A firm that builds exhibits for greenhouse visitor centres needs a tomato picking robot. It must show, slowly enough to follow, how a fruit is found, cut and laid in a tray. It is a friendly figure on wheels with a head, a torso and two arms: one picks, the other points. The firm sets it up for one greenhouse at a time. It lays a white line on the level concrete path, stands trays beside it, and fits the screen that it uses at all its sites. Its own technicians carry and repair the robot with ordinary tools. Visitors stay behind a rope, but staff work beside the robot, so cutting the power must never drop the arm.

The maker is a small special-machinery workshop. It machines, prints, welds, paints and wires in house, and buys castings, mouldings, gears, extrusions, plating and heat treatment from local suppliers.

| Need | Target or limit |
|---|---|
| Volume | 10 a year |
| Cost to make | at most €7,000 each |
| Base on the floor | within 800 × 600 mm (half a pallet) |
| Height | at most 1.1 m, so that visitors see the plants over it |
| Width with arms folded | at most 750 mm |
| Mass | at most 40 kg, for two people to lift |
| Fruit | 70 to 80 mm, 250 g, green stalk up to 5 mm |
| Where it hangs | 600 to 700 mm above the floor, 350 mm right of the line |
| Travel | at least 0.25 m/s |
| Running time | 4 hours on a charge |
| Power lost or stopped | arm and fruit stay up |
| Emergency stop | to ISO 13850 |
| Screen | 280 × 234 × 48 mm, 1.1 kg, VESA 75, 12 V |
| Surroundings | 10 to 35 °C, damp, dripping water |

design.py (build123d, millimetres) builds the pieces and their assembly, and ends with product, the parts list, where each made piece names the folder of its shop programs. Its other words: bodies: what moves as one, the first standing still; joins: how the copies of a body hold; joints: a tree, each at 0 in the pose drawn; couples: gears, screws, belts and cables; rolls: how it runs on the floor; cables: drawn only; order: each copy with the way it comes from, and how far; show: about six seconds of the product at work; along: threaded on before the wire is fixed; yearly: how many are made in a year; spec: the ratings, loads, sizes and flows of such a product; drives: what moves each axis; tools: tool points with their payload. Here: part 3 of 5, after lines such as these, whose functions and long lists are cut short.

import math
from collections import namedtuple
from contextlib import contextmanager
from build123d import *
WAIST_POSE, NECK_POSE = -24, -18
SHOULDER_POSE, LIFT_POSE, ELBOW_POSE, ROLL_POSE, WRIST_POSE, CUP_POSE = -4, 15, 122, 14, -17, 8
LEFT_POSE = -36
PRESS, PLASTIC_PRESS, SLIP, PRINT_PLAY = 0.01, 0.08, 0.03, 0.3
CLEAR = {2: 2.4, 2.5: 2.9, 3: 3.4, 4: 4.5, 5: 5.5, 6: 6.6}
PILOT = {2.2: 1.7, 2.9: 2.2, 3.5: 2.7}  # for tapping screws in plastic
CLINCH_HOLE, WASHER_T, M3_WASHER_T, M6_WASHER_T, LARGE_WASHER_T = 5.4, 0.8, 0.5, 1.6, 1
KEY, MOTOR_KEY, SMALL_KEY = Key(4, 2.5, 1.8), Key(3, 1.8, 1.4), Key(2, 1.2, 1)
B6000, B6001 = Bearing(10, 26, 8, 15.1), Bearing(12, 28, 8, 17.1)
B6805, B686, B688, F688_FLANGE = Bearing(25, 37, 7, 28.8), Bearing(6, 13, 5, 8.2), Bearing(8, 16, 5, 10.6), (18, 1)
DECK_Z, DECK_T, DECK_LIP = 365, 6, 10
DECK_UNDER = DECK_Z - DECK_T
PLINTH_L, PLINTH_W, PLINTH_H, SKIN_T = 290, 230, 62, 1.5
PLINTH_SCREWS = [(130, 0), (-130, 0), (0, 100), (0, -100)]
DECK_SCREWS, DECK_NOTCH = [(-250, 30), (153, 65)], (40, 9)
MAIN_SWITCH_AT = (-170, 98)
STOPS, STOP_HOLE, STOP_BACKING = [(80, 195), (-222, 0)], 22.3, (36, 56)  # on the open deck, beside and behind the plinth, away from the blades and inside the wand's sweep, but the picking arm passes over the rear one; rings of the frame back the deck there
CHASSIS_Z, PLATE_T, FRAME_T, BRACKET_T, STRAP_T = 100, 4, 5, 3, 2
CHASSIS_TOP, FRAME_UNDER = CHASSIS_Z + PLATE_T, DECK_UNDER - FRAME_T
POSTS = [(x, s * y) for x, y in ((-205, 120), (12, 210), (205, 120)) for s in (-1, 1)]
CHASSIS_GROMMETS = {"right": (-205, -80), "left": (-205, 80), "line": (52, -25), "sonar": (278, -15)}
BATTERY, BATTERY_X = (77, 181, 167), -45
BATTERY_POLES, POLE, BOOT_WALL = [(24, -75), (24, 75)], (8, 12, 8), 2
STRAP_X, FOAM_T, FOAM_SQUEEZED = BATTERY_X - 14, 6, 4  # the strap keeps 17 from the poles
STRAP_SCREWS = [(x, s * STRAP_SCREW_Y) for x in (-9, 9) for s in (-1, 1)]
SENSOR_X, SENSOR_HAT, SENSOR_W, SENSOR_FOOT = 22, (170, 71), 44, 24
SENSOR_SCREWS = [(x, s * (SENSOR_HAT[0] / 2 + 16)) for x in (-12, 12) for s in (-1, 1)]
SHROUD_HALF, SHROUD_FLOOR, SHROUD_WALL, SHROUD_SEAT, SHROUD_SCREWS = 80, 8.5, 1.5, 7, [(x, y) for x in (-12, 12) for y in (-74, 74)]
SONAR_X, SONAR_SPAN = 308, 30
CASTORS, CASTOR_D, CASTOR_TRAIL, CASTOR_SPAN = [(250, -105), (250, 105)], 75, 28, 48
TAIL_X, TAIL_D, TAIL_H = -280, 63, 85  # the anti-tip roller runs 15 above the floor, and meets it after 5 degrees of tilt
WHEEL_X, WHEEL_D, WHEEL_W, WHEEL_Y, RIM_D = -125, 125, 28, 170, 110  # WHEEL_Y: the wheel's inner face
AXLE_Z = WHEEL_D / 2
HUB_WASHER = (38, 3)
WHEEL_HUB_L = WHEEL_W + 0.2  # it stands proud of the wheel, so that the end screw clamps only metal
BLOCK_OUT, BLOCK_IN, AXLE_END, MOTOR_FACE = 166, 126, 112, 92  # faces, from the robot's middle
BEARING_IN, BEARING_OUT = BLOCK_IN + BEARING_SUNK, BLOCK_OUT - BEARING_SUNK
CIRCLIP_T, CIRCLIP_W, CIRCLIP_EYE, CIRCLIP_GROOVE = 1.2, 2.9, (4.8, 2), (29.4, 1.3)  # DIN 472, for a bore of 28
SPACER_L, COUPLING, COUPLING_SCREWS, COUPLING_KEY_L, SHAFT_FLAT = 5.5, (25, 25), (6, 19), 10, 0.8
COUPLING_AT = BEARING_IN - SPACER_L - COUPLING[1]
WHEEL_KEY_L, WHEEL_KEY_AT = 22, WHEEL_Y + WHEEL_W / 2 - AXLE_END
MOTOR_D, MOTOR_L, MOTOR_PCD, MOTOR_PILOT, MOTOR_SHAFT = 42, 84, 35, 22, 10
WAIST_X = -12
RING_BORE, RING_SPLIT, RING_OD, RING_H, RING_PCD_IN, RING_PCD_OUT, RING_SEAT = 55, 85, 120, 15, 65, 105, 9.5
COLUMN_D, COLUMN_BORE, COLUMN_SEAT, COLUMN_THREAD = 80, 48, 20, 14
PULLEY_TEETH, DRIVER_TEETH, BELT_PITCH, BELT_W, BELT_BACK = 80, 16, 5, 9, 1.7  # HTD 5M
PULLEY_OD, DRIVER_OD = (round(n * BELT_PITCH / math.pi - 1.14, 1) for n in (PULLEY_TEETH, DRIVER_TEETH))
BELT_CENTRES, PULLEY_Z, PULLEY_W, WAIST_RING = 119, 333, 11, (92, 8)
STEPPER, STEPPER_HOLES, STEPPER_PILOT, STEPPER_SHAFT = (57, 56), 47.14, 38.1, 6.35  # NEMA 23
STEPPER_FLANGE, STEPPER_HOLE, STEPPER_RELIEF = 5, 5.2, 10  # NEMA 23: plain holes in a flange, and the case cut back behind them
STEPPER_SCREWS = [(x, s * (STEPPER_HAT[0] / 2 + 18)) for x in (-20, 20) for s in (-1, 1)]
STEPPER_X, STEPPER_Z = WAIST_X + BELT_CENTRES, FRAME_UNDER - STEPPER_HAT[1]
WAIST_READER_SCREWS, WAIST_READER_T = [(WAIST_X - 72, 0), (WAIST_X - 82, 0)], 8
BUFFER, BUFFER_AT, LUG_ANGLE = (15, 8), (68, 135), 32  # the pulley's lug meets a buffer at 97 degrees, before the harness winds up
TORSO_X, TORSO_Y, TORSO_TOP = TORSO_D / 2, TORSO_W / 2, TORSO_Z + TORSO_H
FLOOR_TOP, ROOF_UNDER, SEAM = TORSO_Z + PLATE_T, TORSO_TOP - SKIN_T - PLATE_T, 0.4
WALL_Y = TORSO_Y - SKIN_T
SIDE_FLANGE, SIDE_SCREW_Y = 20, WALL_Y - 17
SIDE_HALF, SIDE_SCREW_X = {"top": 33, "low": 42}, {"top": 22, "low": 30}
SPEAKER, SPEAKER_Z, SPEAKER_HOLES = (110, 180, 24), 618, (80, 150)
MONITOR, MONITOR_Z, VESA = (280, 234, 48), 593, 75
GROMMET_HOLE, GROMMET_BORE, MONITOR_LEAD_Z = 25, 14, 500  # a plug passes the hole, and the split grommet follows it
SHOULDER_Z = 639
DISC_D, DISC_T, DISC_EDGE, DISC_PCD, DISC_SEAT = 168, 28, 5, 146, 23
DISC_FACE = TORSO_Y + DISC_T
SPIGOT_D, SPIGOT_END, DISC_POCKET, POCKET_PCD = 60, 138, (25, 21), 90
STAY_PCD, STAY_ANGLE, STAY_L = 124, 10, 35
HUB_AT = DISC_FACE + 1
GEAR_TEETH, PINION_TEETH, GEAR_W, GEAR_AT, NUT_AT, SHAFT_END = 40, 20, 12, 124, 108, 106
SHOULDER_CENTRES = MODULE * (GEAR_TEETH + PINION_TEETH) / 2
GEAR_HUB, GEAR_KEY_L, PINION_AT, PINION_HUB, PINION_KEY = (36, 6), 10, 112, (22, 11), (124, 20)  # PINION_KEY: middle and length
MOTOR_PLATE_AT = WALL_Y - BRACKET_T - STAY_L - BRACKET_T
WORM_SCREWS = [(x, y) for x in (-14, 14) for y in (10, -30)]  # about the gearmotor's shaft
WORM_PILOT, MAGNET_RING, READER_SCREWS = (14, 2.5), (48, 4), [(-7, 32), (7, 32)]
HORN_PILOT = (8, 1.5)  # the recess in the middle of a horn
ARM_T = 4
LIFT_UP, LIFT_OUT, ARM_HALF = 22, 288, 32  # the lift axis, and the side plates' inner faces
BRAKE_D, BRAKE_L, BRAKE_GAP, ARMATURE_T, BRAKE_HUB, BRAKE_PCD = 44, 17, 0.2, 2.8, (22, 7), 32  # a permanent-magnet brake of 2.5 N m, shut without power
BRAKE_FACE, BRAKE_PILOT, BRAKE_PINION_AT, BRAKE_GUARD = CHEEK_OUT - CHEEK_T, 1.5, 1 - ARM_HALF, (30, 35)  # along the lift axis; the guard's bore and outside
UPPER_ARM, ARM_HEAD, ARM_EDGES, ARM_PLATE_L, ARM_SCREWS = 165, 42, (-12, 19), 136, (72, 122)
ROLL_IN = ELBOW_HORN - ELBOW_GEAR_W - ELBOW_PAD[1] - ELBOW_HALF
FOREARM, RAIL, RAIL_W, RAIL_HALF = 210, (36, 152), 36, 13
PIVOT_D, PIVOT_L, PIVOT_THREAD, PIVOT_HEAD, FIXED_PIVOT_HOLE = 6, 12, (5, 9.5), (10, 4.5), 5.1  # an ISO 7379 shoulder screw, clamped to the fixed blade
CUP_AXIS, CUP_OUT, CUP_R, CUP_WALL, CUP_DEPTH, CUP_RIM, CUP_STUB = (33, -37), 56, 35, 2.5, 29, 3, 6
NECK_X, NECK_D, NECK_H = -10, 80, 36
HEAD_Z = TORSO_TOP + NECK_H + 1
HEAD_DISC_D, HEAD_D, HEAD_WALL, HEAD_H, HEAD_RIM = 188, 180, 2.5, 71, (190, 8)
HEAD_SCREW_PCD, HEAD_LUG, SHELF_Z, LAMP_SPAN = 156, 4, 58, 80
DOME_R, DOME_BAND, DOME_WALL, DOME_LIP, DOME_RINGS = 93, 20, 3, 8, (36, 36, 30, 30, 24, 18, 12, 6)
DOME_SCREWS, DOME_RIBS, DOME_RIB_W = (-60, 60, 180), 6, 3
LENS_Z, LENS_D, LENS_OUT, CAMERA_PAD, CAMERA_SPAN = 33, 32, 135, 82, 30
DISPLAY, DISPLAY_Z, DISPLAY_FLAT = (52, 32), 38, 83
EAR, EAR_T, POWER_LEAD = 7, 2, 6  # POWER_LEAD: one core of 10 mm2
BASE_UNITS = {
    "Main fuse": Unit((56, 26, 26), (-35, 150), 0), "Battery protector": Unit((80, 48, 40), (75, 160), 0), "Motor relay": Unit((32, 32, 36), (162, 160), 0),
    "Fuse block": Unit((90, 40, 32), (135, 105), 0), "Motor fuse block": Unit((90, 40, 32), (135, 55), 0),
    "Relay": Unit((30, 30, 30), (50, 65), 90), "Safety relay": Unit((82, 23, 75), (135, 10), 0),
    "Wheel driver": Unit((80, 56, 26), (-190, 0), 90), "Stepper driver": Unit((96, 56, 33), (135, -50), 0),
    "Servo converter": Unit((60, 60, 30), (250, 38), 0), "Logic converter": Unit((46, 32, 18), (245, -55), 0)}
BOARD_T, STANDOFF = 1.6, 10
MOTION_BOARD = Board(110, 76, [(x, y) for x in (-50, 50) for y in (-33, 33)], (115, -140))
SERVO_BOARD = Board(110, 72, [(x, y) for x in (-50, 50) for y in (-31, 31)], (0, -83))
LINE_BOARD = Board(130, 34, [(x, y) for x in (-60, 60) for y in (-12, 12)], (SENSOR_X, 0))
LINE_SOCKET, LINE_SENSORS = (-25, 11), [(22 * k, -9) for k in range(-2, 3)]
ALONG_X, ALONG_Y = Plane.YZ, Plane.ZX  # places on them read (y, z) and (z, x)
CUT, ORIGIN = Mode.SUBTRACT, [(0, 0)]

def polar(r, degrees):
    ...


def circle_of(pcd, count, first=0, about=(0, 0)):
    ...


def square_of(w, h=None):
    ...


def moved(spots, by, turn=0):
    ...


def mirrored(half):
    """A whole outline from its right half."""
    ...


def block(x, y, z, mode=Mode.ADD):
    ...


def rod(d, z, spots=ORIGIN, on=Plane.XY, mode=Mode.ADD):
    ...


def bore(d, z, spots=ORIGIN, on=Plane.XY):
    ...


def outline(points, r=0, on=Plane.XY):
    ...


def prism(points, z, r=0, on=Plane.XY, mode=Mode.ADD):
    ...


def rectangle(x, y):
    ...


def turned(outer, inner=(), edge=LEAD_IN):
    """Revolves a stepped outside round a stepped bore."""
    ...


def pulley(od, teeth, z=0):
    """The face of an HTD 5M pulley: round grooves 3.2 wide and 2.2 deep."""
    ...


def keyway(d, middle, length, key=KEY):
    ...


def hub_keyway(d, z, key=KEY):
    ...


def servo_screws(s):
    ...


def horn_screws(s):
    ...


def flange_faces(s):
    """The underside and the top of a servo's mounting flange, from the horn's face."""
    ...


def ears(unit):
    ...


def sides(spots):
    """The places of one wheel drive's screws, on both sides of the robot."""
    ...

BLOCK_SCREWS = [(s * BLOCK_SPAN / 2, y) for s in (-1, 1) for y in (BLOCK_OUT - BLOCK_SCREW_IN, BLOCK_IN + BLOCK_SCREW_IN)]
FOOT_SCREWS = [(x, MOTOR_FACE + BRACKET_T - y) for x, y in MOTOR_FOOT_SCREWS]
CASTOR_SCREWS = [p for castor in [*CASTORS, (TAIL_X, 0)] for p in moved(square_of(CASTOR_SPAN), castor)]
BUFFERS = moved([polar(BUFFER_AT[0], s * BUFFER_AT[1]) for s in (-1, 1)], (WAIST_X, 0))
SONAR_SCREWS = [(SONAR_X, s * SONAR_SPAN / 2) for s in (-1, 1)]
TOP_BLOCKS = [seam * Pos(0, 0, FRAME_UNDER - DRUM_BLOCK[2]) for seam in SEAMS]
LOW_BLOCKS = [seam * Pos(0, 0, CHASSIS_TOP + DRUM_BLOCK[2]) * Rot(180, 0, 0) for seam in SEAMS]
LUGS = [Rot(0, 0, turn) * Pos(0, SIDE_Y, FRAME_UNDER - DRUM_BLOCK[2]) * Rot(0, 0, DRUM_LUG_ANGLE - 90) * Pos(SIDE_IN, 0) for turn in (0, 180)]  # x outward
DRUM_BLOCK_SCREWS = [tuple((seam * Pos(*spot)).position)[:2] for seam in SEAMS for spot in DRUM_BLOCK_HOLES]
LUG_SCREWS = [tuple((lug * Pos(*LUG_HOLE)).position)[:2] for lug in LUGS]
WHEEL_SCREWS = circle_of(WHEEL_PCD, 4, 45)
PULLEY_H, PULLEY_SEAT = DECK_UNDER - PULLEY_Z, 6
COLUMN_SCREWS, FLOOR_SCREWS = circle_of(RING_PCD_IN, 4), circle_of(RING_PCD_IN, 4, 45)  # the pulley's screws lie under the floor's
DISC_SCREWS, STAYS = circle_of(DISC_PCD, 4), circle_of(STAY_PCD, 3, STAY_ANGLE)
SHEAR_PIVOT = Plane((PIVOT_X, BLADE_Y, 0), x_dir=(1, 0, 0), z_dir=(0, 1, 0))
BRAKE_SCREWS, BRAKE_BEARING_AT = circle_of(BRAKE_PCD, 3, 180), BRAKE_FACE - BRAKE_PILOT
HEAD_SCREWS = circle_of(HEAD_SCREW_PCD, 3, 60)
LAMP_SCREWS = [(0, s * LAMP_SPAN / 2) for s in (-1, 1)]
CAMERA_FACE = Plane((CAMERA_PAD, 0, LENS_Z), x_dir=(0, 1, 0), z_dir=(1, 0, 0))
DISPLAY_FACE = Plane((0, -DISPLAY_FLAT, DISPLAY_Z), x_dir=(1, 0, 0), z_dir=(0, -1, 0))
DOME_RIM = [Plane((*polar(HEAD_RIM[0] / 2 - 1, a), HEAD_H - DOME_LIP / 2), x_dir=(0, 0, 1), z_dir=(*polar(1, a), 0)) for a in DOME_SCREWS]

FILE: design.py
def make_head_housing():
    r, (rim, band), flat = HEAD_D / 2, HEAD_RIM, DISPLAY_FLAT
    inner = r - HEAD_WALL
    with BuildPart() as room:
        rod(2 * inner, (0, HEAD_H))
        block((-r, r), (-r, HEAD_WALL - flat), (0, HEAD_H - band), CUT)
        block((CAMERA_PAD, r), (-24, 24), (LENS_Z - 24, LENS_Z + 24), CUT)
        block((-20, 20), (-r, r), (SHELF_Z, SHELF_Z + 4), CUT)  # the lamp's shelf
        rod(8, (SHELF_Z - 4, SHELF_Z), LAMP_SCREWS, mode=CUT)
        rod(24, (0, HEAD_LUG), HEAD_SCREWS, mode=CUT)
    with BuildPart() as part:
        rod(HEAD_D, (0, HEAD_H))
        block((-r, r), (-r, -flat), (0, HEAD_H - band - 3), CUT)  # the display's flat
        turned([(rim, HEAD_H - band, HEAD_H)], edge=1)
        add(room.part, mode=CUT)
        for a, b in ((-50, -24), (24, 50), (70, 170), (190, 235)):  # air gaps between the feet
            prism([(0, 0), *[polar(1.3 * r, a + (b - a) * k / 2) for k in range(3)]], (0, 2.5), mode=CUT)
        bore(CLEAR[3], (0, HEAD_LUG), HEAD_SCREWS)
        bore(PILOT[2.9], (SHELF_Z - 4, SHELF_Z + 4), LAMP_SCREWS)
        bore(10, (SHELF_Z, SHELF_Z + 4))
        bore(LENS_D + PRINT_PLAY, (0, 10), on=CAMERA_FACE)
        bore(CLEAR[2.5], (0, 10), square_of(CAMERA_SPAN), CAMERA_FACE)
        bore(5.4, (4, 10), square_of(CAMERA_SPAN), CAMERA_FACE)
        prism(rectangle((3 - DISPLAY[0] / 2, DISPLAY[0] / 2 - 3), (2.5 - DISPLAY[1] / 2, DISPLAY[1] / 2 - 2.5)), (-HEAD_WALL, 0), on=DISPLAY_FACE, mode=CUT)
        for plane in DOME_RIM:
            bore(2.5, (-7, 0), on=plane)
            bore(5, (0, 2), on=plane)
    return part.part


def make_dome():
    """A hemisphere of small facets on a band with upright ribs; its lip goes into the housing's rim."""
    first, rings, lip = math.degrees(math.asin(DOME_BAND / DOME_R)), len(DOME_RINGS), HEAD_D - 2 * HEAD_WALL - PRINT_PLAY
    corners = [(0, 0, DOME_R)]
    for k, count in enumerate(DOME_RINGS):
        r, z = polar(DOME_R, first + (90 - first) * k / rings)
        corners += [(x, y, z) for x, y in circle_of(2 * r, count, 180 / count * (k % 2))]
    with BuildPart() as part:
        ConvexPolyhedron(corners)
        revolve(outline([(0, 0), (DOME_R, 0), (DOME_R - 1.5, DOME_BAND), (0, DOME_BAND)], on=Plane.XZ), Axis.Z)
        for k in range(DOME_RIBS):
            prism([(DOME_R - 3, 0), (DOME_R + 1.5, 0), (DOME_R - 0.5, DOME_BAND - 1), (DOME_R - 3, DOME_BAND - 1)], (-DOME_RIB_W / 2, DOME_RIB_W / 2), on=Plane.XZ.rotated((0, 0, 360 * k / DOME_RIBS)))
        rod(lip, (-DOME_LIP, 0))
        with BuildSketch(Plane.XZ):
            Circle(DOME_R - DOME_WALL - 0.5)
            Polygon((0, 3), (lip / 2 - 3, 3), (DOME_R, 11), (DOME_R, DOME_R), (0, DOME_R), align=None, mode=Mode.INTERSECT)
            Polygon((0, -DOME_LIP), (lip / 2 - 3, -DOME_LIP), (lip / 2 - 3, 3), (0, 3), align=None)
        revolve(axis=Axis.Z, mode=CUT)
        rod(8, (-DOME_LIP, DOME_BAND), [polar(lip / 2 - 4.5, a) for a in DOME_SCREWS])
        for plane in DOME_RIM:
            bore(PILOT[2.2], (-14, 0), on=Plane(Pos(0, 0, -HEAD_H) * plane.location))
    return part.part


# ================================================================ circuit boards
def bare_board(board, pegs=()):
    with BuildPart() as part:
        block((-board.length / 2, board.length / 2), (-board.width / 2, board.width / 2), (0, BOARD_T))
        bore(3.2, (0, BOARD_T), board.holes)
        if pegs:
            bore(2.5, (0, BOARD_T), pegs)
    return part.part


def make_motion_board():
    return bare_board(MOTION_BOARD)


def make_servo_board():
    return bare_board(SERVO_BOARD)


def make_line_board():
    return bare_board(LINE_BOARD, [(x, y + s * 1.9) for x, y in LINE_SENSORS for s in (-1, 1)])  # the sensors' two snap pegs


# ================================================================ standard parts
def socket_screw(d, length, head, key, depth):
    """Shank and hexagon socket for a head's (radius, z) outline."""
    with BuildPart() as part:
        revolve(outline([(0, -length), (0.4 * d, -length), (d / 2, 0.12 * d - length), *head, (0, head[-1][1])], on=Plane.XZ), Axis.Z)
        prism(circle_of(key / math.cos(math.pi / 6), 6), (head[-1][1] - depth, head[-1][1]), mode=CUT)
    return part.part


HEX_KEY = {2: 1.5, 2.5: 2, 3: 2.5, 4: 3, 5: 4, 6: 5}


def make_cap(d, length):
    r = {2: 3.8, 2.5: 4.5, 3: 5.5, 4: 7, 5: 8.5, 6: 10}[d] / 2
    return socket_screw(d, length, [(d / 2, 0), (r, 0), (r, 0.9 * d), (0.9 * r, d)], HEX_KEY[d], 0.55 * d)


def make_button(d, length):
    r, h = 0.95 * d, 0.55 * d
    return socket_screw(d, length, [(d / 2, 0), (r, 0), (r, 0.15 * h), (0.88 * r, 0.45 * h), (0.68 * r, 0.78 * h), (0.42 * r, h)], 0.62 * d, 0.6 * h)


def make_sunk(d, length):
    return socket_screw(d, length, [(d / 2, -0.62 * d), (1.12 * d, 0)], 0.62 * d, 0.44 * d)


def make_set_screw(d, length):
    return socket_screw(d, length, [(d / 2, 0)], d / 2, d / 2)


def make_shoulder_screw():
    """z = 0 is the end of its ground shank."""
    (d, length), (head, height) = PIVOT_THREAD, PIVOT_HEAD
    with BuildPart() as part:
        turned([(d, -length, 0), (PIVOT_D - SLIP, 0, PIVOT_L), (head, PIVOT_L, PIVOT_L + height)], edge=0.1)
        prism(circle_of(3 / math.cos(math.pi / 6), 6), (PIVOT_L + 2, PIVOT_L + height), mode=CUT)
    return part.part


def make_tapping(d, length):
    r, h = 0.95 * d, 0.83 * d
    with BuildPart() as part:
        revolve(outline([(0, -length), (0.1 * d, -length), (d / 2, 0.8 * d - length), (d / 2, 0), (r, 0), (r, 0.58 * h), (0.65 * r, h), (0, h)], on=Plane.XZ), Axis.Z)
        for x, y in ((0.5 * d, 0.1 * d), (0.1 * d, 0.5 * d)):
            block((-x, x), (-y, y), (0.46 * h, h), CUT)
    return part.part

def make_nut(d, flats, height, collar=0):
    with BuildPart() as part:
        prism(circle_of(flats / math.cos(math.pi / 6), 6), (0, height))
        if collar:
            rod(0.9 * flats, (height, collar))
        bore(d, (0, collar or height))
    return part.part


def make_ring(inside, outside, height):
    with BuildPart() as part:
        rod(outside, (0, height))
        bore(inside, (0, height))
    return part.part


def make_inner_ring(b):
    return make_ring(b.bore, b.inner, b.width)


def make_outer_ring(b):
    return make_ring(b.inner + 0.4, b.outside, b.width)


def make_flanged_ring(b):
    """Its flange is on the side z = width."""
    d, t = F688_FLANGE
    with BuildPart() as part:
        rod(b.outside, (0, b.width))
        rod(d, (b.width - t, b.width))
        bore(b.inner + 0.4, (0, b.width))
    return part.part


def make_clinch_nut():
    with BuildPart() as part:
        rod(7.9, (0, 2))
        rod(CLINCH_HOLE, (-0.9, 0))
        bore(4, (-0.9, 2))
    return part.part


def make_standoff():
    with BuildPart() as part:
        prism(circle_of(5.5 / math.cos(math.pi / 6), 6), (0, STANDOFF))
        rod(3, (-4, 0))
        bore(3, (STANDOFF - 7, STANDOFF))
    return part.part


def make_key(length, key=KEY):
    with BuildPart() as part:
        with BuildSketch():
            SlotOverall(length, key.size)
        extrude(amount=key.size)
    return part.part


def make_circlip():
    """As it sits in its groove."""
    r, (eye_d, hole_d) = CIRCLIP_GROOVE[0] / 2, CIRCLIP_EYE
    eyes = [polar(r - eye_d / 2 - 0.2, s * 25) for s in (-1, 1)]
    with BuildPart() as part:
        rod(2 * r, (0, CIRCLIP_T))
        bore(2 * (r - CIRCLIP_W), (0, CIRCLIP_T))
        prism([(0, 0), polar(2 * r, -25), polar(2 * r, 25)], (0, CIRCLIP_T), mode=CUT)
        rod(eye_d, (0, CIRCLIP_T), eyes)
        bore(hole_d, (0, CIRCLIP_T), eyes)
    return part.part


def make_disc_spring(spring, height):
    """Its small end is down."""
    with BuildPart() as part:
        revolve(outline([(spring.bore / 2, 0), (spring.outside / 2, height - spring.t), (spring.outside / 2, height), (spring.bore / 2, spring.t)], on=Plane.XZ), Axis.Z)
    return part.part


def make_disc(d, height):
    with BuildPart() as part:
        rod(d, (0, height))
    return part.part


def make_dowel(d, length):
    with BuildPart() as part:
        turned([(d, 0, length)], edge=d / 10)
    return part.part


def make_shaft_nut():
    d, height = 38, GEAR_AT - GEAR_HUB[1] - NUT_AT
    with BuildPart() as part:
        turned([(d, 0, height)], [(B6805.bore, 0, height)])
        with PolarLocations(d / 2, 4):
            Box(4, 5, 3 * height, mode=CUT)
    return part.part


def make_foam_strip():
    with BuildPart() as part:
        block((-15, 15), (-80, 80), (-FOAM_T, 0))
    return part.part


def make_cable_tie():
    """Drawn shut round a forearm rail and the four leads on it."""
    loop = outline(mirrored([(RAIL_W / 2, 0), (RAIL_W / 2, ARM_T), (7.5, ARM_T + 3.9)]), on=ALONG_X)
    with BuildPart() as part:
        extrude(offset(loop, 1, mode=Mode.PRIVATE), 1.25, both=True)
        extrude(loop, 1.25, both=True, mode=CUT)
        block((-2.3, 2.3), (-2, 2), (-4.5, -0.5))
    return part.part


def make_grommet(t):
    with BuildPart() as part:
        turned([(GROMMET_HOLE + 1.5, -1.5, 0), (GROMMET_HOLE, 0, t), (GROMMET_HOLE + 3, t, t + 1.5)], [(GROMMET_BORE, -1.5, t + 1.5)], 0.3)
    return part.part


# ================================================================ bought units
def keyed_shaft(z, key_at, key_length):
    rod(MOTOR_SHAFT - 0.02, z)
    keyway(MOTOR_SHAFT, key_at, key_length, MOTOR_KEY)


def make_wheel_motor():
    with BuildPart() as part:
        turned([(MOTOR_D - 6, -MOTOR_L, 12 - MOTOR_L), (MOTOR_D - 3, 12 - MOTOR_L, -36), (MOTOR_D, -36, 0), (MOTOR_PILOT, 0, 2)])
        bore(MOTOR_SHAFT + 0.1, (-10, 2))
        bore(4, (-8, 0), circle_of(MOTOR_PCD, 4, 45))
        block((-MOTOR_D / 2 + 1, -10), (-7, 7), (2 - MOTOR_L, 10 - MOTOR_L))  # the six-pin socket
    return part.part


def make_wheel_motor_shaft():
    with BuildPart() as part:
        keyed_shaft((-10, 19), COUPLING_AT + COUPLING_SCREWS[0] - MOTOR_FACE, COUPLING_KEY_L)
    return part.part


def make_coupling():
    d, length = COUPLING
    with BuildPart() as part:
        turned([(d, 0, 10), (d - 2, 10, 15), (d, 15, length)], [(MOTOR_SHAFT, 0, 12.5), (B6001.bore, 12.5, length)], 0.3)
        hub_keyway(MOTOR_SHAFT, (0, 12.5), MOTOR_KEY)
        hub_keyway(B6001.bore, (12.5, length))
        bore(4, (0, d), [(0, z) for z in COUPLING_SCREWS], ALONG_X)
    return part.part


def make_tyre():
    with BuildPart() as part:
        rod(WHEEL_D, (0, WHEEL_W))
        fillet(part.edges().filter_by(GeomType.CIRCLE), 4)
        bore(RIM_D + 0.1, (0, WHEEL_W))
    return part.part


def make_castor_plate():
    with BuildPart() as part:
        prism(square_of(CASTOR_SPAN + 14)[:2] + square_of(CASTOR_SPAN + 14)[:1:-1], (-3, 0), 5)
        rod(42, (-13, -3))
        bore(10.1, (-13, -5))
        bore(CLEAR[5], (-3, 0), square_of(CASTOR_SPAN))
    return part.part


def make_castor_fork():
    axle = (CASTOR_D / 2 - CHASSIS_Z, -CASTOR_TRAIL)
    with BuildPart() as part:
        rod(42, (-17, -13))
        rod(10, (-13, -5))
        for s in (-1, 1):
            prism([(-15, 14), (-15, -16), (axle[0], axle[1] - 11), (axle[0] - 10, axle[1] - 5), (axle[0] - 6, axle[1] + 11)], (s * 13, s * 15.5), 2, ALONG_Y)
        rod(8, (-15.5, 15.5), [axle], ALONG_Y)
    return part.part


def make_tail_fork():
    axle = (TAIL_D / 2 - TAIL_H, 0)
    with BuildPart() as part:
        prism(rectangle(*[(-CASTOR_SPAN / 2 - 7, CASTOR_SPAN / 2 + 7)] * 2), (-3, 0), 5)
        for s in (-1, 1):
            prism([(-1, 17), (-1, -17), (axle[0] - 9, -9), (axle[0] - 9, 9)], (s * 13, s * 15.5), on=ALONG_Y)
        rod(8, (-15.5, 15.5), [axle], ALONG_Y)
        bore(CLEAR[5], (-3, 0), square_of(CASTOR_SPAN))
    return part.part


def make_castor_wheel(d=CASTOR_D):
    with BuildPart() as part:
        rod(d, (-12.5, 12.5))
        fillet(part.edges().filter_by(GeomType.CIRCLE), 5)
        bore(8.1, (-12.5, 12.5))
    return part.part


def make_battery():
    x, y, z = BATTERY
    with BuildPart() as part:
        prism(rectangle((-x / 2, x / 2), (-y / 2, y / 2)), (0, z), 4)
        with Locations(*[(*pole, z + POLE[2] / 2) for pole in BATTERY_POLES]):
            Box(*POLE)
    return part.part


def make_pole_boot():
    x, y, z = POLE[0] / 2, POLE[1] / 2, POLE[2]
    with BuildPart() as part:
        prism(rectangle((-x - BOOT_WALL, x + BOOT_WALL), (-y - BOOT_WALL, y + BOOT_WALL)), (0, z + BOOT_WALL), BOOT_WALL)
        rod(POWER_LEAD + 3, (z, z + 8))
        block((0.1 - x, x - 0.1), (0.1 - y, y - 0.1), (0, z), CUT)
        bore(POWER_LEAD, (z, z + 8))
    return part.part


def make_unit(unit):
    """A cased unit with two ears, and a plain slot along its top."""
    x, y, z = unit.size
    with BuildPart() as part:
        prism(rectangle((-x / 2, x / 2), (-y / 2, y / 2)), (0, z), 2)
        prism(rectangle((-x / 2 - 2 * EAR + 1, x / 2 + 2 * EAR - 1), (-7, 7)), (0, EAR_T), 3)
        bore(CLEAR[4], (0, EAR_T), [(s * (x / 2 + EAR), 0) for s in (-1, 1)])
        block((3 - x / 2, x / 2 - 3), (-5, 5), (z - 4, z), CUT)
    return part.part


def make_sonar():
    with BuildPart() as part:
        block((-6, 6), (-23, 23), (-27, 0))
        rod(16, (6, 16), [(-13, -17), (13, -17)], ALONG_X)
        bore(3, (-6, 0), moved(SONAR_SCREWS, (-SONAR_X, 0)))
    return part.part


def make_panel_fitting(d, behind, front):
    """A fitting that goes into a panel from z = 0: its threaded body, and the steps of what shows."""
    with BuildPart() as part:
        turned([(d, -behind, 0), *front], edge=0.4)
    return part.part


def make_charging_socket():
    with BuildPart() as part:
        turned([(6.5, -13, -8), (8, -8, 0), (10, 0, 2)], edge=0.1)
        bore(6.3, (-7, 2))
        rod(2, (-7, 1))
    return part.part


def make_main_switch():
    with BuildPart() as part:
        turned([(16, -26, 0), (20, 0, 3)], edge=0.4)
        prism([(-7, 3), (7, 3), (14, 16), (3, 25), (-12, 12)], (-5, 5), 2, ALONG_X)
    return part.part


def make_turntable_outer():
    with BuildPart() as part:
        turned([(RING_OD, 0, RING_H)], [(RING_SPLIT + 4, 0, 1), (RING_SPLIT + 0.2, 1, RING_H)], 0.3)
        bore(CLEAR[5], (0, RING_H), circle_of(RING_PCD_OUT, 8, 22.5))
        bore(9.5, (RING_SEAT, RING_H), circle_of(RING_PCD_OUT, 8, 22.5))
    return part.part


def make_turntable_inner():
    with BuildPart() as part:
        turned([(RING_SPLIT, 0, RING_H)], [(RING_BORE, 0, RING_H)], 0.3)
        bore(5, (0, RING_H), circle_of(RING_PCD_IN, 8))
    return part.part


def make_stepper():
    side, length = STEPPER
    with BuildPart() as part:
        prism(rectangle((-side / 2, side / 2), (-side / 2, side / 2)), (-length, 0), 4)
        rod(STEPPER_PILOT, (0, 1.6))
        block((side / 2, side / 2 + 6), (-8, 8), (2 - length, 10 - length))  # socket
        bore(STEPPER_SHAFT + 0.1, (-10, 1.6))
        with BuildSketch(Plane.XY.offset(-length)):
            with Locations(*square_of(STEPPER_HOLES + STEPPER_RELIEF)):
                RectangleRounded(2 * STEPPER_RELIEF, 2 * STEPPER_RELIEF, STEPPER_RELIEF / 2)
        extrude(amount=length - STEPPER_FLANGE, mode=CUT)
        bore(STEPPER_HOLE, (-STEPPER_FLANGE, 0), square_of(STEPPER_HOLES))
    return part.part


def make_stepper_shaft():
    with BuildPart() as part:
        rod(STEPPER_SHAFT - 0.02, (-10, 24))
        block((STEPPER_SHAFT / 2 - SHAFT_FLAT, STEPPER_SHAFT), (-4, 4), (-7, 24), CUT)
    return part.part


DRIVER_HUB = 8


def make_stepper_pulley():
    """Its teeth stand on z = 0."""
    with BuildPart() as part:
        extrude(pulley(DRIVER_OD, DRIVER_TEETH), PULLEY_W, dir=(0, 0, 1))
        rod(DRIVER_OD + 6, (-1, 0))
        rod(DRIVER_OD + 6, (PULLEY_W, PULLEY_W + 1))
        rod(18, (-DRIVER_HUB, -1))
        bore(STEPPER_SHAFT, (-DRIVER_HUB, PULLEY_W + 1))
        bore(4, (0, 9), [(0, -4.5)], ALONG_X)
    return part.part


def make_belt():
    """Only its back is drawn, without the teeth"""

    def wrap(grow):
        big, small = PULLEY_OD / 2 + grow, DRIVER_OD / 2 + grow
        angle = math.degrees(math.acos((big - small) / BELT_CENTRES))
        a, b = polar(big, angle), moved([polar(small, angle)], (BELT_CENTRES, 0))[0]
        with BuildSketch() as sketch:
            with BuildLine():
                ThreePointArc(a, (-big, 0), (a[0], -a[1]))
                Line((a[0], -a[1]), (b[0], -b[1]))
                ThreePointArc((b[0], -b[1]), (BELT_CENTRES + small, 0), b)
                Line(b, a)
            make_face()
        return sketch.sketch

    with BuildPart() as part:
        extrude(wrap(BELT_BACK), BELT_W, dir=(0, 0, 1))
        extrude(wrap(0.02), BELT_W, dir=(0, 0, 1), mode=CUT)
    return part.part


def make_buffer():
    with BuildPart() as part:
        turned([(BUFFER[0], -BUFFER[1], 0), (4, 0, FRAME_T)], edge=0.3)
    return part.part


def make_waist_reader():
    with BuildPart() as part:
        block((-88, -WAIST_RING[0] / 2 - 1), (-6, 6), (-WAIST_READER_T, 0))
        bore(CLEAR[3], (-WAIST_READER_T, 0), moved(WAIST_READER_SCREWS, (-WAIST_X, 0)))
    return part.part


def make_worm_motor():
    with BuildPart() as part:
        prism(rectangle((-20, 20), (-38, 20)), (-30, 0), 4)
        rod(31, (-95, -38), [(-16, 0)], ALONG_Y)
        rod(WORM_PILOT[0] - SLIP, (0, WORM_PILOT[1]))
        bore(MOTOR_SHAFT + 0.1, (-10, WORM_PILOT[1]))
        bore(4, (-8, 0), WORM_SCREWS)
    return part.part


def make_worm_motor_shaft():
    with BuildPart() as part:
        keyed_shaft((-10, 28), PINION_KEY[0] - MOTOR_PLATE_AT, PINION_KEY[1])
    return part.part


def make_angle_reader():
    with BuildPart() as part:
        block((-12, 12), (MAGNET_RING[0] / 2 + 1, 38), (0, 12))
        bore(3, (0, 7), READER_SCREWS)
    return part.part


def make_servo(s):
    (under, top), lid = flange_faces(s), s.case - s.reach
    middle, w = s.nose - s.length / 2, s.width / 2
    with BuildPart() as part:
        prism(rectangle((s.nose - s.length, s.nose), (-w, w)), (-s.reach, lid), 1.5)
        prism(rectangle((middle - s.tabs / 2, middle + s.tabs / 2), (1 - w, w - 1)), (under, top), 1.5)
        bore(s.hole, (under, top), servo_screws(s))
        bore(6.1, (lid - 5, lid))
        block((s.nose - 2, s.nose), (-4, 4), (2 - s.reach, 7 - s.reach), CUT)  # where its lead comes out
    return part.part


def make_horn(s):
    """The servo's output: its splined shaft with the round metal horn."""
    with BuildPart() as part:
        rod(s.horn, (-s.horn_t, 0))
        rod(6, (s.case - s.reach - 5, -s.horn_t))
        bore(s.thread, (-s.horn_t, 0), horn_screws(s))
        bore(HORN_PILOT[0], (-HORN_PILOT[1], 0))
    return part.part


def make_brake():
    """Magnet and coil; z = 0 is its back, which is centred on the shaft's bearing."""
    with BuildPart() as part:
        turned([(BRAKE_D, -BRAKE_L, 0)], [(B686.outside - 2.5, -BRAKE_L, -BRAKE_PILOT), (B686.outside + SLIP, -BRAKE_PILOT, 0)], 0.3)
        bore(4, (-6, 0), BRAKE_SCREWS)
    return part.part


def make_brake_armature():
    """On its keyed hub; it is drawn released."""
    d, length = BRAKE_HUB
    with BuildPart() as part:
        turned([(d, 0, length), (BRAKE_D, length, length + ARMATURE_T)], [(B688.bore, 0, length + ARMATURE_T)], 0.3)
        hub_keyway(B688.bore, (0, length + ARMATURE_T), SMALL_KEY)
        bore(4, (0, d / 2), [(0, length / 2)], ALONG_X)
    return part.part


def make_speaker():
    w, h, t = SPEAKER
    with BuildPart() as part:
        prism(rectangle((-w / 2, w / 2), (-h / 2, h / 2)), (0, t), 2)
        with Locations((0, -20, t)):
            Torus(51, 1.3)  # the ring round the grille
        bore(98, (t - 1, t), [(0, -20)])
        with Locations((0, 45, t)):
            Torus(8, 1)
        bore(12, (t - 1, t), [(0, 45)])
        bore(5, (t - 1, t), [(0, 74)])
        bore(4, (0, 8), square_of(*SPEAKER_HOLES))
        bore(GROMMET_HOLE + 6, (0, 4), [(0, -60)])  # its socket
    return part.part


SCREEN = (246, 186)


def make_monitor():
    w, h, t = MONITOR
    with BuildPart() as part:
        with BuildSketch():
            with Locations((0, 12)):
                RectangleRounded(w - 34, h - 84, 6)
        with BuildSketch(Plane.XY.offset(t / 2)):
            with Locations((0, 24)):
                RectangleRounded(w - 4, h - 52, 6)
        loft()
        prism(rectangle((-w / 2, w / 2), (-h / 2, h / 2)), (t / 2, t), 6)
        prism(rectangle((2 - w / 2, w / 2 - 2), (2 - h / 2, 0)), (16, t / 2), 6)
        with Locations(*[(s * (w / 2 - 5), y, 11) for s in (-1, 1) for y in range(-54, 80, 7)]):  # vents
            Box(20, 2.5, 9, mode=CUT)
        prism(rectangle((-SCREEN[0] / 2, SCREEN[0] / 2), (6 - SCREEN[1] / 2, 6 + SCREEN[1] / 2)), (t - 4, t), mode=CUT)
        bore(7, (0, 20), square_of(w - 22, h - 22))  # the wells of the case's screws
        bore(4, (0, 8), square_of(VESA))
    return part.part


def make_monitor_screen():
    with BuildPart() as part:
        block((-SCREEN[0] / 2, SCREEN[0] / 2), (6 - SCREEN[1] / 2, 6 + SCREEN[1] / 2), (MONITOR[2] - 4, MONITOR[2] - 2))
    return part.part


def make_camera():
    """A 38 mm board camera; z = 0 is the face of its mount."""
    out = LENS_OUT - CAMERA_PAD
    with BuildPart() as part:
        block((-19, 19), (-19, 19), (-14, 0))
        turned([(LENS_D, 0, 20), (LENS_D - 3, 20, out - 10), (LENS_D - 1, out - 10, out)])
        bore(LENS_D - 8, (out - 8, out))
        bore(2.5, (-6, 0), square_of(CAMERA_SPAN))
    return part.part


def make_display():
    w, h = DISPLAY[0] / 2, DISPLAY[1] / 2
    with BuildPart() as part:
        block((-w, w), (-h, h), (0, 2))
        block((3.2 - w, w - 3.2), (2.7 - h, h - 2.7), (-18, 0))
        block((6 - w, w - 6), (6 - h, h - 6), (1.5, 2), CUT)
        for s in (-1, 1):  # sprung catches
            prism([(-HEAD_WALL, s * (w - 3.2)), (-HEAD_WALL, s * (w - 2.5)), (-HEAD_WALL - 5, s * (w - 3.2))], (-4, 4), on=ALONG_Y)
    return part.part


def make_lamp():
    with BuildPart() as part:
        prism(rectangle((-12, 12), (-LAMP_SPAN / 2 - 7, LAMP_SPAN / 2 + 7)), (0, 2), 4)
        turned([(66, 0, 24), (50, 24, 28)], edge=2)
        bore(CLEAR[3], (0, 2), LAMP_SCREWS)
    return part.part


# ================================================================ where the links stand
# Screws in metal threads go in with a medium threadlocker that plastics bear, and glued bearings with epoxy: anaerobic compounds crack clear plastics
UP, DOWN, FLIP = (0, 0, 1), (0, 0, -1), Rot(180, 0, 0)
BASE = Location()
TORSO = Pos(WAIST_X, 0, 0) * Rot(0, 0, WAIST_POSE)
HEAD = TORSO * Pos(NECK_X, 0, HEAD_Z) * Rot(0, 0, NECK_POSE)
RIGHT_SIDE, LEFT_SIDE = (TORSO * Rot(0, 0, turn) * Pos(0, 0, SHOULDER_Z) * Rot(90, 0, 0) for turn in (0, 180))  # y up, z outward
SHOULDER, LEFT_ARM = RIGHT_SIDE * Rot(0, 0, SHOULDER_POSE), LEFT_SIDE * Rot(0, 0, -LEFT_POSE)
UPPER = SHOULDER * Pos(0, LIFT_UP, LIFT_OUT) * Rot(-LIFT_POSE, 0, 0)
ELBOW = UPPER * Pos(0, -UPPER_ARM, ROLL_IN) * Rot(0, 0, ELBOW_POSE - 90)
FORE = ELBOW * Rot(ROLL_POSE, 0, 0)
HAND = FORE * Pos(FOREARM, 0, 0) * Rot(0, 0, WRIST_POSE)
CUP = HAND * Pos(*CUP_AXIS, 0) * Rot(0, 0, CUP_POSE)
PIVOT = HAND * SHEAR_PIVOT.location
AXLES = {side: Pos(WHEEL_X, 0, AXLE_Z) * Rot(0, 0, turn) * Rot(90, 0, 0) for side, turn in (("right", 0), ("left", 180))}  # y up, z outward

PLACES, BODIES, JOINS, JOINTS, COUPLES, DRIVES, STEPS = {}, {"base": []}, [], [], [], [], [[]]


def point(frame, *p):
    return [round(v, 3) for v in (frame * Pos(*p)).position]


def way(frame, v=UP):
    return [round(x, 6) for x in ((frame * Pos(*v)).position - frame.position).normalized()]


def at(frame, z, spots=ORIGIN, flip=False):
    """Places on a plane of a frame; flipped ones point to its -z."""
    return [frame * Pos(x, y, z) * (FLIP if flip else Location()) for x, y in spots]


def copy_of(piece, body, place):
    PLACES.setdefault(piece, []).append(place)
    BODIES.setdefault(body, []).append(name := f"{piece}-{len(PLACES[piece])}")
    return name


def fit(piece, body, places, comes=UP, travel=40):
    """Adds copies of a piece and their steps of the order. Each comes in from its own direction comes."""
    places, steps = places if isinstance(places, list) else [places], {}
    names = [copy_of(piece, body, p) for p in places]
    for name, place in zip(names, places):
        steps.setdefault(tuple(round(v, 5) + 0 for v in way(place, comes)), []).append(name)
    for direction, put in steps.items():
        STEPS[-1].append({"put": put, "from": list(direction), "travel": travel})
    return names if len(names) > 1 else names[0]


def fit_in_place(piece, body, place, how):
    STEPS[-1].append({"put": [name := copy_of(piece, body, place)], "in_place": how})
    return name


def fit_unit(parts, comes=UP, travel=40):
    """The same for the parts of one bought unit, as (piece, body, place), which go in together."""
    names = [copy_of(*part) for part in parts]
    STEPS[-1].append({"put": names, "from": way(parts[0][2], comes), "travel": travel})
    return names


def fit_bearing(piece, fixed, moving, place, comes=UP, travel=25):
    return fit_unit([(f"{piece} outer", fixed, place), (f"{piece} inner", moving, place)], comes, travel)


def fit_pair(piece, spacer_piece, bearing, fixed, moving, frame, span):
    """Two bearings at the ends of a span along a frame's z, with their spacer. Gives the outer and the inner rings."""
    first = fit_bearing(piece, fixed, moving, frame * Pos(0, 0, span[0]), DOWN)
    fit(spacer_piece, moving, frame * Pos(0, 0, span[0] + bearing.width), travel=50)
    return zip(first, fit_bearing(piece, fixed, moving, frame * Pos(0, 0, span[1] - bearing.width)))


def fit_key(piece, body, shaft, d, z, key=KEY):
    """A key in its shaft. Gives the place of a set screw, 6 long, that bears on it."""
    place = shaft * Pos(d / 2 - key.sunk, 0, z) * Rot(0, 90, 0)
    fit(piece, body, place, travel=10)
    return place * Pos(0, 0, key.size + 6)


def fit_springs(piece, height, body, middle, count=2):
    """Pairs of disc springs, rim to rim. They are drawn higher than they sit, and so reach into what they press on."""
    for k in range(0, count, 2):
        foot = middle * Pos(0, 0, (k - count / 2) * height)
        fit(piece, body, foot, travel=20)
        fit(piece, body, foot * Pos(0, 0, 2 * height) * FLIP, DOWN, 20)


def fit_servo(size, fixed, moving, place, turn, comes):
    return fit_unit([(f"{size} servo", fixed, place), (f"{size} servo horn", moving, place * Rot(0, 0, turn))], comes, 70)


@contextmanager
def group(name, frame, *path):
    """What is fitted inside is built aside, and then comes in along path, which is given from its place outward."""
    STEPS.append([])
    yield
    moves = [[round(v * math.hypot(*move), 3) for v in way(frame, move)] for move in path]
    last = {"path": moves} if len(path) > 1 else {"from": way(frame, path[0]), "travel": math.hypot(*path[0])}
    steps = STEPS.pop()
    STEPS[-1] += [{"group": name, "steps": steps}, {"put": [f"@{name}"], **last}]


def join(kind, piece, *others):
    JOINS.extend([other, piece, kind] for other in others)


def hinge(name, on, moves, frame, axis=UP, span=None, pose=0, **more):
    JOINTS.append({"name": name, "type": "hinge", "on": on, "moves": moves, "at": point(frame, 0, 0, 0), "axis": way(frame, axis), **({"range": [v - pose for v in span]} if span else {}), **more})


def drive(joint, by, rated, peak, speed, **more):
    """Torques at the joint; a servo is rated at a third of its stall torque."""
    DRIVES.append({"joint": joint, "by": by, "rated": rated, "peak": peak, "speed": speed, **more})


def meshed(gear_turn, toward, teeth, pinion_teeth):
    """The turn at which a pinion, that lies in the direction toward, meshes with its gear."""
    return toward + 180 + 180 / pinion_teeth - (gear_turn - toward) * teeth / pinion_teeth


def fit_board(piece, board, body, frame):
    fit("Standoff", body, at(frame, 0, board.holes))
    fit(piece, body, frame * Pos(0, 0, STANDOFF))
    fit("Board screw", body, at(frame, STANDOFF + BOARD_T, board.holes))


def fit_units(units, body, frame):
    for piece, unit in units.items():
        fit(piece, body, frame * Pos(*unit.at) * Rot(0, 0, unit.turn))
    fit("Unit screw", body, at(frame, EAR_T, [p for unit in units.values() for p in ears(unit)]))


# ---------------------------------------------------------------- chassis and wheel drives
CHASSIS, FRAME = Pos(0, 0, CHASSIS_TOP), Pos(0, 0, FRAME_UNDER)
LINE_PLACE = Pos(SENSOR_X, 0, CHASSIS_Z - SENSOR_HAT[1]) * Rot(0, 0, 90) * FLIP
MOTION_PLACE, SERVO_PLACE = CHASSIS * Pos(*MOTION_BOARD.at), TORSO * Pos(*SERVO_BOARD.at, FLOOR_TOP)
with group("chassis", BASE, (0, 0, 150)):
    join("snap", fit("Chassis plate", "base", Pos(0, 0, CHASSIS_Z)), *fit("Chassis grommet", "base", at(BASE, CHASSIS_Z, CHASSIS_GROMMETS.values()), travel=10))
    for side, f in AXLES.items():
        wheel = f"{side} wheel"
        with group(f"{side} axle", f, (0, -70, 0)):
            housing = fit("Bearing block", "base", f * Pos(0, 0, BLOCK_OUT))
            outers, inners = fit_pair("Wheel bearing", "Wheel spacer", B6001, "base", wheel, f, (BEARING_IN, BEARING_OUT))
            circlips = fit("Circlip", "base", at(f, BEARING_OUT) + at(f, BEARING_IN, flip=True), travel=10)
            axle = fit("Axle", wheel, f * Pos(0, 0, AXLE_END), travel=90)
            fit("Axle spacer", wheel, f * Pos(0, 0, BEARING_IN - SPACER_L), DOWN, 20)
            set_screws = [fit_key("Coupling key", wheel, f, B6001.bore, COUPLING_AT + COUPLING_SCREWS[1])]
            fit("Coupling", wheel, f * Pos(0, 0, COUPLING_AT), DOWN, 20)
        join("press", housing, *outers)
        join("snap", housing, *circlips)
        join("glue", axle, inners[0])
        join("press", axle, inners[1])
        fit("Chassis screw", "base", at(CHASSIS, 0, sides(BLOCK_SCREWS)[side == "left"::2]))
        with group(f"{side} motor", f, (0, 0, -13), (0, -80, 0)):
            place = f * Pos(0, 0, MOTOR_FACE)
            bracket, feet = fit("Motor bracket", "base", place * Pos(0, 0, BRACKET_T) * Rot(0, 180, 0)), sides(FOOT_SCREWS)[side == "left"::2]
            join("press", bracket, *fit("Clinch nut", "base", at(BASE, CHASSIS_Z - BRACKET_T, feet, True), travel=10))
            motor = fit_unit([("Wheel motor", "base", place * Rot(0, 0, 180 * (side == "left"))), ("Wheel motor shaft", wheel, place)], DOWN)
            fit("Motor screw", "base", at(place, BRACKET_T, circle_of(MOTOR_PCD, 4, 45)))
            set_screws.append(fit_key("Motor key", wheel, f, MOTOR_SHAFT, COUPLING_AT + COUPLING_SCREWS[0], MOTOR_KEY))
        fit("Bracket screw", "base", at(CHASSIS, 0, feet))
        fit("Set screw", wheel, set_screws, travel=20)
        fit_key("Wheel key", wheel, f, B6001.bore, AXLE_END + WHEEL_KEY_AT)
        with group(wheel, f, (0, 0, 90)):
            join("glue", *[fit(piece, wheel, f * Pos(0, 0, WHEEL_Y)) for piece in ("Wheel", "Tyre")])
            fit("Wheel hub", wheel, f * Pos(0, 0, WHEEL_Y), DOWN)
            fit("Wheel screw", wheel, at(f, WHEEL_Y, WHEEL_SCREWS, True))
        fit("Hub washer", wheel, f * Pos(0, 0, WHEEL_Y + WHEEL_HUB_L))
        fit("Hub screw", wheel, f * Pos(0, 0, WHEEL_Y + WHEEL_HUB_L + HUB_WASHER[1]))
        hinge(wheel, "base", wheel, Pos(WHEEL_X, (WHEEL_Y + WHEEL_W / 2) * (1 if side == "left" else -1), AXLE_Z), (0, 1, 0))
        drive(wheel, motor, 2, 6, 300)
    for side, kind, (x, y) in zip(AXLES, ("Castor", "Sprung castor"), CASTORS):  # the left one gives 5 mm, so that both wheels stay loaded; it is drawn rigid
        place = Pos(x, y, CHASSIS_Z)
        roller = Pos(x - CASTOR_TRAIL, y, CASTOR_D / 2)
        fit_unit([(f"{kind} plate", "base", place), (f"{kind} fork", f"{side} fork", place), (f"{kind} wheel", f"{side} castor", roller * Rot(90, 0, 0))], DOWN)
        hinge(f"{side} swivel", "base", f"{side} fork", place)
        hinge(f"{side} castor", f"{side} fork", f"{side} castor", roller, (0, 1, 0))
    roller = Pos(TAIL_X, 0, CHASSIS_Z - TAIL_H + TAIL_D / 2)
    fit_unit([("Tail fork", "base", Pos(TAIL_X, 0, CHASSIS_Z)), ("Tail wheel", "tail roller", roller * Rot(90, 0, 0))], DOWN)
    hinge("tail roller", "base", "tail roller", roller, (0, 1, 0))
    fit("Chassis screw", "base", at(CHASSIS, 0, CASTOR_SCREWS))
    fit("Castor nut", "base", at(BASE, CHASSIS_Z - 3, CASTOR_SCREWS, True), travel=10)
    fit("Sensor bracket", "base", Pos(SENSOR_X, 0, CHASSIS_Z - SENSOR_HAT[1]), DOWN)
    fit("Motor screw", "base", at(BASE, CHASSIS_Z - BRACKET_T, moved(SENSOR_SCREWS, (SENSOR_X, 0)), True))
    fit_board("Line board", LINE_BOARD, "base", LINE_PLACE)
    place = Pos(SENSOR_X, 0, CHASSIS_Z - SENSOR_HAT[1])
    fit("Sensor shroud", "base", place, DOWN)
    fit("Bracket screw", "base", at(place, -SHROUD_SEAT, SHROUD_SCREWS, True))
    fit("Sonar", "base", Pos(SONAR_X, 0, CHASSIS_Z), DOWN)
    fit("Horn screw", "base", at(CHASSIS, 0, SONAR_SCREWS))
    fit("Post", "base", at(CHASSIS, 0, POSTS))
    fit("Chassis screw", "base", at(BASE, CHASSIS_Z, POSTS, True))
    fit("Drum block", "base", LOW_BLOCKS, DOWN)
    fit("Bracket screw", "base", at(BASE, CHASSIS_Z, DRUM_BLOCK_SCREWS, True))

fit("Battery tray", "base", CHASSIS * Pos(BATTERY_X, 0, 0))
battery = fit("Battery", "base", CHASSIS * Pos(BATTERY_X, 0, 0))
join("press", battery, *fit("Pole boot", "base", at(CHASSIS, BATTERY[2], moved(BATTERY_POLES, (BATTERY_X, 0)))))
with group("strap", BASE, (0, 0, 180)):
    place = CHASSIS * Pos(STRAP_X, 0, BATTERY[2] + FOAM_SQUEEZED)
    join("glue", fit("Battery strap", "base", place * Pos(0, 0, STRAP_T) * FLIP), fit("Foam strip", "base", place, DOWN))
fit("Bracket screw", "base", at(CHASSIS, PLATE_T + STRAP_T, moved(STRAP_SCREWS, (STRAP_X, 0))))
fit_units(BASE_UNITS, "base", CHASSIS)
fit_board("Motion board", MOTION_BOARD, "base", MOTION_PLACE)

# ---------------------------------------------------------------- waist and deck
with group("deck frame", BASE, (0, 0, 120)):
    fit("Deck frame", "base", FRAME)
    fit_unit([("Turntable outer", "base", Pos(WAIST_X, 0, DECK_UNDER)), ("Turntable inner", "torso", TORSO * Pos(0, 0, DECK_UNDER))])
    fit("Chassis screw", "base", at(BASE, DECK_UNDER + RING_SEAT, circle_of(RING_PCD_OUT, 8, 22.5, (WAIST_X, 0))))
    fit("Waist reader", "base", FRAME * Pos(WAIST_X, 0, 0), DOWN)
    fit("Reader screw", "base", at(FRAME, -WAIST_READER_T, WAIST_READER_SCREWS, True))
    fit("Buffer", "base", at(FRAME, 0, BUFFERS), DOWN)
    with group("pulley", BASE, (0, 0, -50)):
        waist_pulley = fit("Waist pulley", "torso", TORSO * Pos(0, 0, PULLEY_Z))
        join("glue", waist_pulley, fit("Waist magnet ring", "torso", TORSO * Pos(0, 0, PULLEY_Z + PULLEY_W)))
    fit("Pulley screw", "torso", at(TORSO, PULLEY_Z + PULLEY_SEAT, FLOOR_SCREWS, True))
    with group("stepper", BASE, (0, 0, -50)):
        place = Pos(STEPPER_X, 0, STEPPER_Z)
        fit("Stepper bracket", "base", place)
        stepper = fit_unit([("Stepper", "base", place), ("Stepper shaft", "waist rotor", place)], DOWN)
        fit("Stepper screw", "base", at(place, -STEPPER_FLANGE, square_of(STEPPER_HOLES), True), travel=80)
        fit("Stepper nut", "base", at(place, BRACKET_T, square_of(STEPPER_HOLES)), travel=15)
        small_pulley = fit("Stepper pulley", "waist rotor", Pos(STEPPER_X, 0, PULLEY_Z))
        fit("Set screw", "waist rotor", Pos(STEPPER_X + STEPPER_SHAFT / 2 - SHAFT_FLAT + 6, 0, PULLEY_Z - 4.5) * Rot(0, 90, 0), travel=15)
    # The belt is endless, and is slipped over the pulleys while the stepper's bracket is slack
    belt = fit_in_place("Belt", "base", Pos(WAIST_X, 0, PULLEY_Z + (PULLEY_W - BELT_W) / 2), "wound")
    for piece, z in (("Washer", -BRACKET_T), ("Motor screw", -BRACKET_T - WASHER_T)):
        fit(piece, "base", at(FRAME, z, moved(STEPPER_SCREWS, (STEPPER_X, 0)), True))
    fit("Drum block", "base", TOP_BLOCKS, DOWN)
    fit("Drum lug", "base", LUGS, DOWN)
    fit("Sunk screw", "base", at(BASE, DECK_UNDER, DRUM_BLOCK_SCREWS + LUG_SCREWS))
fit("Frame screw", "base", at(BASE, DECK_UNDER, POSTS))
hinge("waist", "base", "torso", TORSO * Pos(0, 0, DECK_UNDER), span=(-90, 90), pose=WAIST_POSE)
hinge("waist rotor", "base", "waist rotor", Pos(STEPPER_X, 0, PULLEY_Z))
COUPLES.append({"follows": "waist rotor", "drive": "waist", "between": [small_pulley, waist_pulley], "belt": belt})
drive("waist", stepper, 3, 5, 30)

with group("deck", BASE, (0, 0, 60)):
    join("glue", fit("Deck", "base", Pos(0, 0, DECK_UNDER)), fit("Waist cowl", "base", Pos(WAIST_X, 0, DECK_Z)))
    fit("Main switch", "base", Pos(*MAIN_SWITCH_AT, DECK_Z) * Rot(0, 0, 70))
    fit("Panel nut", "base", Pos(*MAIN_SWITCH_AT, DECK_UNDER) * FLIP)
    fit("Stop button", "base", at(BASE, DECK_Z, STOPS), travel=50)
    fit("Stop button nut", "base", at(BASE, DECK_UNDER, STOPS, True), travel=50)
fit("Deck screw", "base", at(BASE, DECK_Z, DECK_SCREWS))
fit("Plinth", "base", Pos(0, 0, DECK_Z))
fit("Plinth screw", "base", at(BASE, DECK_Z + SKIN_T, PLINTH_SCREWS))
fit("Waist column", "torso", TORSO * Pos(0, 0, DECK_UNDER + RING_H), travel=70)
fit("Column screw", "torso", at(TORSO, DECK_UNDER + RING_H + COLUMN_SEAT, COLUMN_SCREWS), travel=80)


# ---------------------------------------------------------------- torso and shoulder drives
def flange_nuts(frame, half_spans, t):
    """The places of the clinch nuts in a wall's top and low flanges; the frame has y up from the floor."""
    return [frame * Pos(s * half_spans[end], y, 0) * Rot(turn, 0, 0) for end, y, turn in (("top", ROOF_UNDER - t, 90), ("low", FLOOR_TOP + t, -90)) for s in (-1, 1)]


def fit_shoulder(side, f, arm, pose, sign):
    """One side wall with its panel, disc, shaft, gears and worm gearmotor; sign turns the left one's axis round."""
    body, rotor, turn = f"{side} shoulder", f"{side} shoulder rotor", sign * pose
    wall = f * Pos(0, 0, WALL_Y) * Rot(0, 180, 0)
    nuts = at(wall, BRACKET_T, DISC_SCREWS) + flange_nuts(wall * Pos(0, -SHOULDER_Z, WALL_Y - SIDE_SCREW_Y), SIDE_SCREW_X, BRACKET_T)
    join("press", fit("Torso side", "torso", wall), *fit("Clinch nut", "torso", nuts, travel=10))
    fit("Side panel", "torso", f * Pos(0, 0, WALL_Y))
    with group(f"{side} disc", f, (0, 0, 40)):
        disc = fit("Shoulder disc", "torso", f * Pos(0, 0, TORSO_Y))
        outers, inners = fit_pair("Shoulder bearing", "Shoulder spacer", B6805, "torso", body, f, (SPIGOT_END, DISC_FACE))
    fit("Disc screw", "torso", at(f, TORSO_Y + DISC_SEAT, DISC_SCREWS))
    fit("Stay", "torso", at(f, MOTOR_PLATE_AT + BRACKET_T, STAYS), DOWN)
    fit("Stay screw", "torso", at(f, TORSO_Y + DISC_SEAT, STAYS))
    join("press", disc, *outers)
    join("press", fit("Shoulder shaft", body, arm * Pos(0, 0, HUB_AT), travel=90), *inners)
    fit_key("Gear key", body, arm, B6805.bore, GEAR_AT + GEAR_W / 2)
    with group(f"{side} gear", f, (0, 0, -50)):
        wheel = fit("Shoulder gear", body, arm * Pos(0, 0, GEAR_AT))
        join("glue", wheel, fit("Magnet ring", body, arm * Pos(0, 0, GEAR_AT - MAGNET_RING[1]), DOWN))
    fit("Shaft nut", body, arm * Pos(0, 0, NUT_AT), DOWN)
    plate = f * Rot(0, 0, STAY_ANGLE + 30) * Pos(0, 0, MOTOR_PLATE_AT)
    place = plate * Pos(0, -SHOULDER_CENTRES, 0)
    spun = place * Rot(0, 0, meshed(turn - STAY_ANGLE - 30, -90, GEAR_TEETH, PINION_TEETH))
    with group(f"{side} shoulder motor", f, (0, 0, -50)):
        fit("Motor plate", "torso", plate)
        motor = fit_unit([("Worm motor", "torso", place), ("Worm motor shaft", rotor, spun)], DOWN)
        fit("Motor screw", "torso", at(place, BRACKET_T, WORM_SCREWS))
        set_screw = fit_key("Pinion key", rotor, spun, MOTOR_SHAFT, PINION_KEY[0] - MOTOR_PLATE_AT, MOTOR_KEY)
        pinion = fit("Shoulder pinion", rotor, spun * Pos(0, 0, PINION_AT - MOTOR_PLATE_AT))
        fit("Pinion set screw", rotor, set_screw * Pos(PINION_KEY[0] - PINION_AT - PINION_HUB[1] / 2, 0, 0), travel=12)
        fit("Angle reader", "torso", plate * Pos(0, 0, BRACKET_T))
        fit("Horn screw", "torso", at(plate, 0, READER_SCREWS, True))
    for piece, z in (("Washer", 0), ("Motor screw", -WASHER_T)):
        fit(piece, "torso", at(f, MOTOR_PLATE_AT + z, STAYS, True))
    hinge(body, "torso", body, f * Pos(0, 0, DISC_FACE), (0, 0, sign), (-45, 135), pose)
    hinge(rotor, "torso", rotor, place, (0, 0, sign))
    COUPLES.append({"follows": rotor, "drive": body, "ratio": -GEAR_TEETH / PINION_TEETH, "between": [pinion, wheel]})
    drive(body, motor, 8, 13, 45)
    return plate


def fit_panel(piece, f, unit, height, holes, lead):
    """The chest or the back, with the unit that it carries."""
    panel = fit(piece, "torso", f)
    join("snap", panel, fit("Grommet", "torso", f * Pos(0, lead, 0), travel=10))
    fit_unit([(part, "torso", f * Pos(0, height, 0) * Rot(0, 180, 0)) for part in unit])
    fit("Motor screw", "torso", at(f, SKIN_T, moved(holes, (0, height))))
    return panel


CHEST, BACK = (TORSO * Rot(0, 0, turn) * Plane((TORSO_X, 0, 0), x_dir=(0, -1, 0), z_dir=(-1, 0, 0)).location for turn in (0, 180))  # y up, z inward
NECK = TORSO * Pos(NECK_X, 0, 0)
MOTOR_PLATES = {}
